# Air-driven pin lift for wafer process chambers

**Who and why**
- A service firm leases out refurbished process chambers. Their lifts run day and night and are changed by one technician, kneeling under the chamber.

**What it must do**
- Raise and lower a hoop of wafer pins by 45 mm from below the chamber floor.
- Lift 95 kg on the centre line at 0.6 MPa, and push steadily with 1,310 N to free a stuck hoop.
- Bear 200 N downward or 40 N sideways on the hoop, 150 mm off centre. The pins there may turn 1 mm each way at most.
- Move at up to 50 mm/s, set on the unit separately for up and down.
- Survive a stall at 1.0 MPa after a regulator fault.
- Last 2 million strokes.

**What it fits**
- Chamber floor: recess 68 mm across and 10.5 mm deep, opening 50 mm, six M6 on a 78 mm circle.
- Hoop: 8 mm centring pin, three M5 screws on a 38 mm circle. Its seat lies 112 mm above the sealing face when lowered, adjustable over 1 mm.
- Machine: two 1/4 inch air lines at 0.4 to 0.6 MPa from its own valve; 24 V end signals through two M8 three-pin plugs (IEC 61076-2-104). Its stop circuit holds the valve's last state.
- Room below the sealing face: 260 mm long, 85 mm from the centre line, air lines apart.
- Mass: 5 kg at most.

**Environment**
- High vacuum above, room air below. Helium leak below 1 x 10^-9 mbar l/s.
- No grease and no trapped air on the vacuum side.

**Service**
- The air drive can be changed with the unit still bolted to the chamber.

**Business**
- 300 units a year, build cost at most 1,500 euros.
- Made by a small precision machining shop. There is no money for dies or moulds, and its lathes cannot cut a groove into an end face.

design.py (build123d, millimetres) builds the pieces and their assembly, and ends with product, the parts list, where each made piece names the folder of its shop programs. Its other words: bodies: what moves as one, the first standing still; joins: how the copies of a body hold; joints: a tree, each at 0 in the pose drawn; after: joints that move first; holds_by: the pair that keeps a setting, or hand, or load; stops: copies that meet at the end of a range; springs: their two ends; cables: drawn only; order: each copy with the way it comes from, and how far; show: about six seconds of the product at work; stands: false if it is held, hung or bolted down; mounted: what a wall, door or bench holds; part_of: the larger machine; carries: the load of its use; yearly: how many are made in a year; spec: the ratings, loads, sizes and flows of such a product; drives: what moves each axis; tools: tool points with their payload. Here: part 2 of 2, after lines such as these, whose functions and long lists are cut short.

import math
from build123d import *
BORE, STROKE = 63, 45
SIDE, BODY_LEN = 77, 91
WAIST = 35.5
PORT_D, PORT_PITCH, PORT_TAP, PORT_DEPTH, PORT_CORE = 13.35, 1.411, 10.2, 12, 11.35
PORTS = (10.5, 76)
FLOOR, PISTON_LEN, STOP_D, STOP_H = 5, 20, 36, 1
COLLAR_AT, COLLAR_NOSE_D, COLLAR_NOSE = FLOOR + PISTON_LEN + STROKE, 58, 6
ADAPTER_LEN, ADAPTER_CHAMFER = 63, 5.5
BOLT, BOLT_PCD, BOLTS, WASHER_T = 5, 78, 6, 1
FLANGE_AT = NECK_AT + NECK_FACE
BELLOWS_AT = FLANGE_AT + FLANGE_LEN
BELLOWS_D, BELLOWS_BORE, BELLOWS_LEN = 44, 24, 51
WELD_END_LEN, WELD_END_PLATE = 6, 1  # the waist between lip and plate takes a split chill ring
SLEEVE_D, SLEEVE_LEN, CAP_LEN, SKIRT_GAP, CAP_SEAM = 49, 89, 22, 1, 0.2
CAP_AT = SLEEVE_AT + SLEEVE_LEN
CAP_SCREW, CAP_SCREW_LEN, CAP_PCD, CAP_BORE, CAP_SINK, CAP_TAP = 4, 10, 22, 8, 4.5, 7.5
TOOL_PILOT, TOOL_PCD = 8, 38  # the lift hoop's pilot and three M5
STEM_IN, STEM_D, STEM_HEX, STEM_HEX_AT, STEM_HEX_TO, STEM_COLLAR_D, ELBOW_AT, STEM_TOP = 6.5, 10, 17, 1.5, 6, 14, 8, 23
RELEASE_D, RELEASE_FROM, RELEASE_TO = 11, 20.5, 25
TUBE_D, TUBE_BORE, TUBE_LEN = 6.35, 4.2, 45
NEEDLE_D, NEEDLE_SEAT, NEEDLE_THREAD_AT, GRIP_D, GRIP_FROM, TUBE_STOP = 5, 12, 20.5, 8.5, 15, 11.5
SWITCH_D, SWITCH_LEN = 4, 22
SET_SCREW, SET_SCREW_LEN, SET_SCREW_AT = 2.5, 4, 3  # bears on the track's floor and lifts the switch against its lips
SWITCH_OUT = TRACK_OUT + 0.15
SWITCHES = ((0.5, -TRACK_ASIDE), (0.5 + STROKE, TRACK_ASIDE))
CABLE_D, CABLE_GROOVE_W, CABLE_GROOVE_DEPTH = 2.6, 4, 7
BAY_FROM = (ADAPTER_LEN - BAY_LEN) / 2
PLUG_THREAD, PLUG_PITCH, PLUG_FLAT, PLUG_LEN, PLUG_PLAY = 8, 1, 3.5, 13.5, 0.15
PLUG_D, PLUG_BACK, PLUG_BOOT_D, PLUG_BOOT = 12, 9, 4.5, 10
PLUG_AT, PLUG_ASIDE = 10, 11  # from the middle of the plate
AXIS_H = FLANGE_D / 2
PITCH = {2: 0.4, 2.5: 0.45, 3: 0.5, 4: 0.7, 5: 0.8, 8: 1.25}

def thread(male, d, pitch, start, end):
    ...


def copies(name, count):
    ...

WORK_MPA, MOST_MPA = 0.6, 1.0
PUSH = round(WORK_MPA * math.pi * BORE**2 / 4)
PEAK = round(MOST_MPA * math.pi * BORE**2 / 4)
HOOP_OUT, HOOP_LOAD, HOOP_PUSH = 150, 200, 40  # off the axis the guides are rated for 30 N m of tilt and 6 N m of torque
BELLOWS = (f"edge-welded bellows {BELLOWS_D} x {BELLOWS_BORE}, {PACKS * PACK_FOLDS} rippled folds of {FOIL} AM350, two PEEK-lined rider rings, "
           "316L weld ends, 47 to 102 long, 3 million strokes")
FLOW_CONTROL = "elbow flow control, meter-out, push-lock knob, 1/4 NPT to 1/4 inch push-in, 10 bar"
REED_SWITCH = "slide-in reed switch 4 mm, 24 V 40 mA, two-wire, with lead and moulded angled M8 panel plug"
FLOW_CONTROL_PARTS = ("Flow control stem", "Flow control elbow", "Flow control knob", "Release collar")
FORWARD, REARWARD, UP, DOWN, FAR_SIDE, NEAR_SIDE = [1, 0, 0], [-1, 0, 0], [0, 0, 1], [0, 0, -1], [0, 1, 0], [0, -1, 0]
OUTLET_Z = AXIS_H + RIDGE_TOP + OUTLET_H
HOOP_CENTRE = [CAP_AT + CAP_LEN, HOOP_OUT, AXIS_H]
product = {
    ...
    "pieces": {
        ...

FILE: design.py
        "Guide bushing": {"bought": "flanged wrapped bushing 20 x 23 x 16.5, bronze lined with PTFE", "material": "phosphor bronze", "finish": "bronze", "grams": 17},
        "Bellows": {"bought": BELLOWS, "material": "stainless steel 316", "finish": "stainless steel", "grams": 200},  # AM350
        "Bellows end": {"bought": BELLOWS, "material": "stainless steel 316", "finish": "stainless steel", "grams": 17},
        "Flow control stem": {"bought": FLOW_CONTROL, "material": "brass C360", "finish": "nickel", "grams": 20,
                              "threads": [thread(True, PORT_D, PORT_PITCH, [0, 0, STEM_HEX_AT], [0, 0, -STEM_IN])]},
        "Flow control elbow": {"bought": FLOW_CONTROL, "material": "PBT-GF30", "finish": "#ddd6c8 plastic", "grams": 4},
        "Flow control knob": {"bought": FLOW_CONTROL, "material": "acetal (POM)", "finish": "#77756c plastic", "grams": 3},
        "Release collar": {"bought": FLOW_CONTROL, "material": "acetal (POM)", "finish": "#d2501e plastic", "grams": 1},
        "Air tube": {"bought": "clear polyurethane air tube 1/4 inch, 45 long", "material": "TPU", "finish": "clear", "grams": 1},
        "Reed switch": {"bought": REED_SWITCH, "material": "PBT-GF30", "finish": "black plastic", "grams": 3,
                        "threads": [thread(False, SET_SCREW, PITCH[SET_SCREW], [WAIST - SWITCH_OUT, 0, SET_SCREW_AT], [-SWITCH_D / 2, 0, SET_SCREW_AT])]},
        "Switch plug": {"bought": REED_SWITCH, "material": "brass C360", "finish": "nickel", "grams": 7,  # its back is moulded over
                        "threads": [thread(True, PLUG_THREAD, PLUG_PITCH, [0, 0, 0], [0, 0, PLUG_LEN])]},
        "Plug nut": {"bought": "ISO4035 M8x1", "finish": "stainless steel"},
        "Height shim": {"bought": "DIN 988 shim washer 13 x 19 x 0.5", "material": "stainless steel 304", "finish": "stainless steel", "grams": 0.6},
        "Cylinder screw": {"bought": "ISO4762 M8x90", "finish": "stainless steel"},
        "Neck screw": {"bought": "ISO4762 M5x20", "finish": "stainless steel"},
        "Flange screw": {"bought": "socket cap screw M5x20 with captive washer, 8.8, yellow zinc", "material": "bolt steel 23MnB4", "finish": "gold",
                         "grams": 5.4, "threads": [thread(True, BOLT, PITCH[BOLT], [0, 0, -WASHER_T], [0, 0, -20])]},
        "Sleeve screw": {"bought": "vented socket cap screw M4x10 for vacuum, A4, drilled through", "material": "stainless steel 316",
                         "finish": "stainless steel", "grams": 1.9,
                         "threads": [thread(True, CAP_SCREW, PITCH[CAP_SCREW], [0, 0, 0], [0, 0, -CAP_SCREW_LEN])]},
        "Cover screw": {"bought": "ISO10642 M2x6", "finish": "stainless steel"},
        "Coupling screw": {"bought": "ISO7380 M4x10", "finish": "stainless steel"},
        "Key screw": {"bought": "ISO4762 M4x20", "finish": "stainless steel"},
        "Rail screw": {"bought": "ISO7380 M3x8", "finish": "stainless steel"},
        "Plate screw": {"bought": "ISO7380 M3x8", "finish": "stainless steel"},
        "Switch screw": {"bought": "ISO4026 M2.5x4"},
        "Dowel": {"bought": "ISO2338 4x10", "finish": "stainless steel"},
    },
    "bodies": {
        "frame": ["Chamber flange-1"],
        "ram": ["Piston-1", "Height shim-1", "Coupling stud-1", "Coupling socket-1", "Coupling screw-1", "Lift shaft-1", "Guide key-1",
                "Key screw-1", "Bellows end-2", "Dowel-3", "Sleeve-1", "End cap-1", *copies("Sleeve screw", 3)],
        "rear elbow": ["Flow control elbow-1", "Release collar-1", "Air tube-1"],
        "front elbow": ["Flow control elbow-2", "Release collar-2"],
        "rear knob": ["Flow control knob-1"],
        "front knob": ["Flow control knob-2"],
    },
    "joins": [
        *[[name, "Neck-1", "press"] for name in copies("Guide bushing", 2) + copies("Dowel", 2)],  # stop and bellows end keep the bushings captive
        ["Dowel-3", "Lift shaft-1", "press"],
        ["Bellows end-1", "Chamber flange-1", "weld"],  # TIG edge welds, lip to lip
        ["Bellows end-2", "Lift shaft-1", "weld"],
        ["Chamber seal-1", "Chamber flange-1", "press"],  # only stretched onto the groove's inner wall
        *[[f"Release collar-{k}", f"Flow control elbow-{k}", "press"] for k in (1, 2)],  # captive, and pushed in to free the tube
        ["Air tube-1", "Flow control elbow-1", "press"],  # held by the fitting's claws and lip seal
    ],
    "joints": [
        {"name": "lift", "type": "slide", "on": "frame", "moves": "ram", "at": [FLANGE_AT, 0, AXIS_H], "axis": FORWARD, "range": [0, STROKE]},
        # The elbows swivel all round on their seals; the rear one is turned aside to take its air line.
        {"name": "rear swivel", "type": "hinge", "on": "frame", "moves": "rear elbow", "at": [PORTS[0], 0, OUTLET_Z], "axis": UP,
         "holds_by": ["Flow control stem-1", "Flow control elbow-1"]},
        {"name": "front swivel", "type": "hinge", "on": "frame", "moves": "front elbow", "at": [PORTS[1], 0, OUTLET_Z], "axis": UP,
         "holds_by": ["Flow control stem-2", "Flow control elbow-2"], "after": {"rear swivel": 90}},
        # A knob moves its needle from shut to open in about ten turns, and locks when pushed down
        {"name": "lowering speed", "type": "hinge", "on": "frame", "moves": "rear knob", "at": [PORTS[0], 0, OUTLET_Z], "axis": UP,
         "holds_by": ["Flow control stem-1", "Flow control knob-1"]},
        {"name": "raising speed", "type": "hinge", "on": "frame", "moves": "front knob", "at": [PORTS[1], 0, OUTLET_Z], "axis": UP,
         "holds_by": ["Flow control stem-2", "Flow control knob-2"]},
    ],
    "stops": [{"joint": "lift", "at": 0, "between": ["Piston-1", "Cylinder body-1"]},
              {"joint": "lift", "at": STROKE, "between": ["Piston-1", "Cylinder body-1"]}],
    # The bellows is a seal, welded to its two ends; it springs a little, but air drives both strokes
    "springs": [{"copy": "Bellows-1", "from": ["frame", [BELLOWS_AT + WELD_END_LEN, 0, AXIS_H]],
                 "to": ["ram", [BELLOWS_AT + BELLOWS_LEN - WELD_END_LEN, 0, AXIS_H]]}],
    # These are the push at 0.6 and 1.0 MPa before friction; the rod makes the pull a tenth less
    "drives": [{"joint": "lift", "by": ["Cylinder body-1", "Piston-1"], "rated": PUSH, "peak": PEAK, "speed": 50, "brake": False}],
    "tools": [{"on": "End cap-1", "at": [CAP_AT + CAP_LEN, 0, AXIS_H], "payload_kg": 95}],  # half the push, lifted along the axis
    # Air: 0.4 to 0.6 MPa from the machine's five-port valve; the rear port extends, the front port retracts.
    # 24 V, 40 mA a switch, from the machine's inputs: pins 1 and 4 of the lower plug for down, of the upper plug for up.
    # The machine's stop circuit holds its valve; the unit has no board, brake or fan.
    "cables": [
        {"d": CABLE_D, "finish": "dark grey rubber", "through": [
            ["frame", [x + SWITCH_LEN, SWITCH_OUT, AXIS_H + up], FORWARD],
            ["frame", [BODY_LEN, SWITCH_OUT, AXIS_H + up], FORWARD],
            ["frame", [BODY_LEN + BAY_FROM, SWITCH_OUT, AXIS_H + up], FORWARD],
            ["frame", [BODY_LEN + ADAPTER_LEN / 2 + PLUG_AT - PLUG_BOOT, SWITCH_OUT, AXIS_H + math.copysign(PLUG_ASIDE, up)], FORWARD]]}
        for x, up in SWITCHES],
    "order": [
        {"group": "bellows unit", "steps": [
            {"put": ["Chamber flange-1"]},
            {"put": ["Bellows-1", *copies("Bellows end", 2)], "from": FORWARD, "travel": 20}]},  # welded on its pilot
        {"group": "shaft", "steps": [
            {"put": ["Lift shaft-1"]},
            {"put": ["Dowel-3"], "from": FORWARD, "travel": 15}]},
        {"group": "cylinder", "steps": [
            {"put": ["Cylinder body-1", "Piston-1"]},
            {"put": ["Height shim-1"], "from": FORWARD, "travel": 10},
            {"put": ["Coupling stud-1"], "from": FORWARD, "travel": 25}]},  # 20 N m on its hexagon, with thread locker
        {"group": "plugs", "steps": [
            {"put": ["Plug plate-1"]},
            {"put": copies("Switch plug", 2), "from": NEAR_SIDE, "travel": 20},
            {"put": copies("Plug nut", 2), "from": FAR_SIDE, "travel": 20}]},
        {"put": ["Neck-1"]},
        {"put": ["Guide bushing-1", "Dowel-1"], "from": REARWARD, "travel": 65},
        {"put": ["Guide bushing-2", "Dowel-2"], "from": FORWARD, "travel": 80},
        {"put": ["Bushing stop-1"], "from": UP, "travel": 45},  # 3 N m, with thread locker
        {"put": ["@bellows unit"], "from": FORWARD, "travel": 80},
        {"put": copies("Flange screw", BOLTS), "from": REARWARD, "travel": 90},
        {"put": ["@shaft"], "from": FORWARD, "travel": 220},
        {"put": ["Guide key-1"], "from": DOWN, "travel": 45},
        {"put": ["Key screw-1"], "from": UP, "travel": 70},  # 2.5 N m, with thread locker
        {"put": ["Guide rail-1"], "from": DOWN, "travel": 40},  # with PFPE grease in its groove
        # The head is welded only now, centred by the bushings and clocked by the key, so that the bellows rests untwisted; then the leak test.
        {"put": copies("Rail screw", 4), "from": DOWN, "travel": 40},
        {"put": ["Adapter block-1"], "from": REARWARD, "travel": 50},
        {"put": copies("Neck screw", 4), "from": REARWARD, "travel": 85},
        {"put": ["@cylinder"], "from": REARWARD, "travel": 30},
        {"put": copies("Cylinder screw", 4), "from": REARWARD, "travel": 120},  # 12 N m, crosswise
        {"put": ["Coupling socket-1"], "from": NEAR_SIDE, "travel": 65},  # greased, through the window, with the shaft pushed back on the stud
        {"put": ["Coupling screw-1"], "from": NEAR_SIDE, "travel": 50},  # 2 N m, with thread locker
        {"put": ["Access cover-1"], "from": NEAR_SIDE, "travel": 20},
        {"put": copies("Cover screw", 6), "from": NEAR_SIDE, "travel": 20},
        {"put": ["Chamber seal-1"], "from": FORWARD, "travel": 115},
        {"put": ["Sleeve-1"], "from": FORWARD, "travel": 115},
        {"put": ["End cap-1"], "from": FORWARD, "travel": 20},
        {"put": copies("Sleeve screw", 3), "from": FORWARD, "travel": 30},
        {"put": [f"{part}-1" for part in FLOW_CONTROL_PARTS], "from": UP, "travel": 20},
        {"put": ["Air tube-1"], "from": FORWARD, "travel": 20},
        {"put": [f"{part}-2" for part in FLOW_CONTROL_PARTS], "from": UP, "travel": 40},
        {"put": copies("Reed switch", 2), "from": REARWARD, "travel": 80},
        {"put": copies("Switch screw", 2), "from": FAR_SIDE, "travel": 20},
        {"put": ["@plugs"], "from": FAR_SIDE, "travel": 25},  # the leads are laid in through the tracks' slits
        {"put": copies("Plate screw", 4), "from": FAR_SIDE, "travel": 20},
    ],
    # A wafer exchange: rise at the speed that the front needle sets, wait for the blade, and lower at the rear needle's.
    "show": [{"move": {"lift": STROKE}, "seconds": 2, "steady": True}, {"move": {"lift": STROKE}, "seconds": 1.5},
             {"move": {"lift": 0}, "seconds": 2.5, "steady": True}],
    "carries": [{"on": ["End cap-1"], "newtons": round(0.7 * PUSH), "way": REARWARD}],
    "stands": False,
    "mounted": ["Chamber flange-1"],  # its step enters a recess in the chamber floor
    "part_of": "wafer process chamber",
    "spec": {
        "grams": 4000,
        "size": [CAP_AT + CAP_LEN, None, None],
        "volts": 24,
        "mates": [["Chamber flange-1", f"PCD {BOLT_PCD}"], ["End cap-1", f"PCD {TOOL_PCD}"]],
        "work": [{"drive": "lift", "by": "fluid", "out": "lift", "travel": STROKE, "newtons": round(0.7 * PUSH), "rated": PUSH}],
        "loads": [{"in": "Cylinder body-1", "bar": 10 * MOST_MPA}, {"joint": "lift", "newtons": PEAK},
                  {"on": "End cap-1", "newtons": HOOP_LOAD, "way": REARWARD, "at": HOOP_CENTRE},
                  {"on": "End cap-1", "newtons": HOOP_PUSH, "way": DOWN, "at": HOOP_CENTRE}],
        "flows": [{"of": "air", "bar": 10 * WORK_MPA, "in": [PORTS[0] + TUBE_STOP + TUBE_LEN - 1, 0, OUTLET_Z], "out": [FLOOR + STOP_H / 2, 0, AXIS_H + 25], "bore": 1},
                  {"of": "air", "bar": 10 * WORK_MPA, "in": [PORTS[1] + RELEASE_TO - 1, 0, OUTLET_Z], "out": [COLLAR_AT - 10, 0, AXIS_H + 25], "bore": 1}],
    },
}
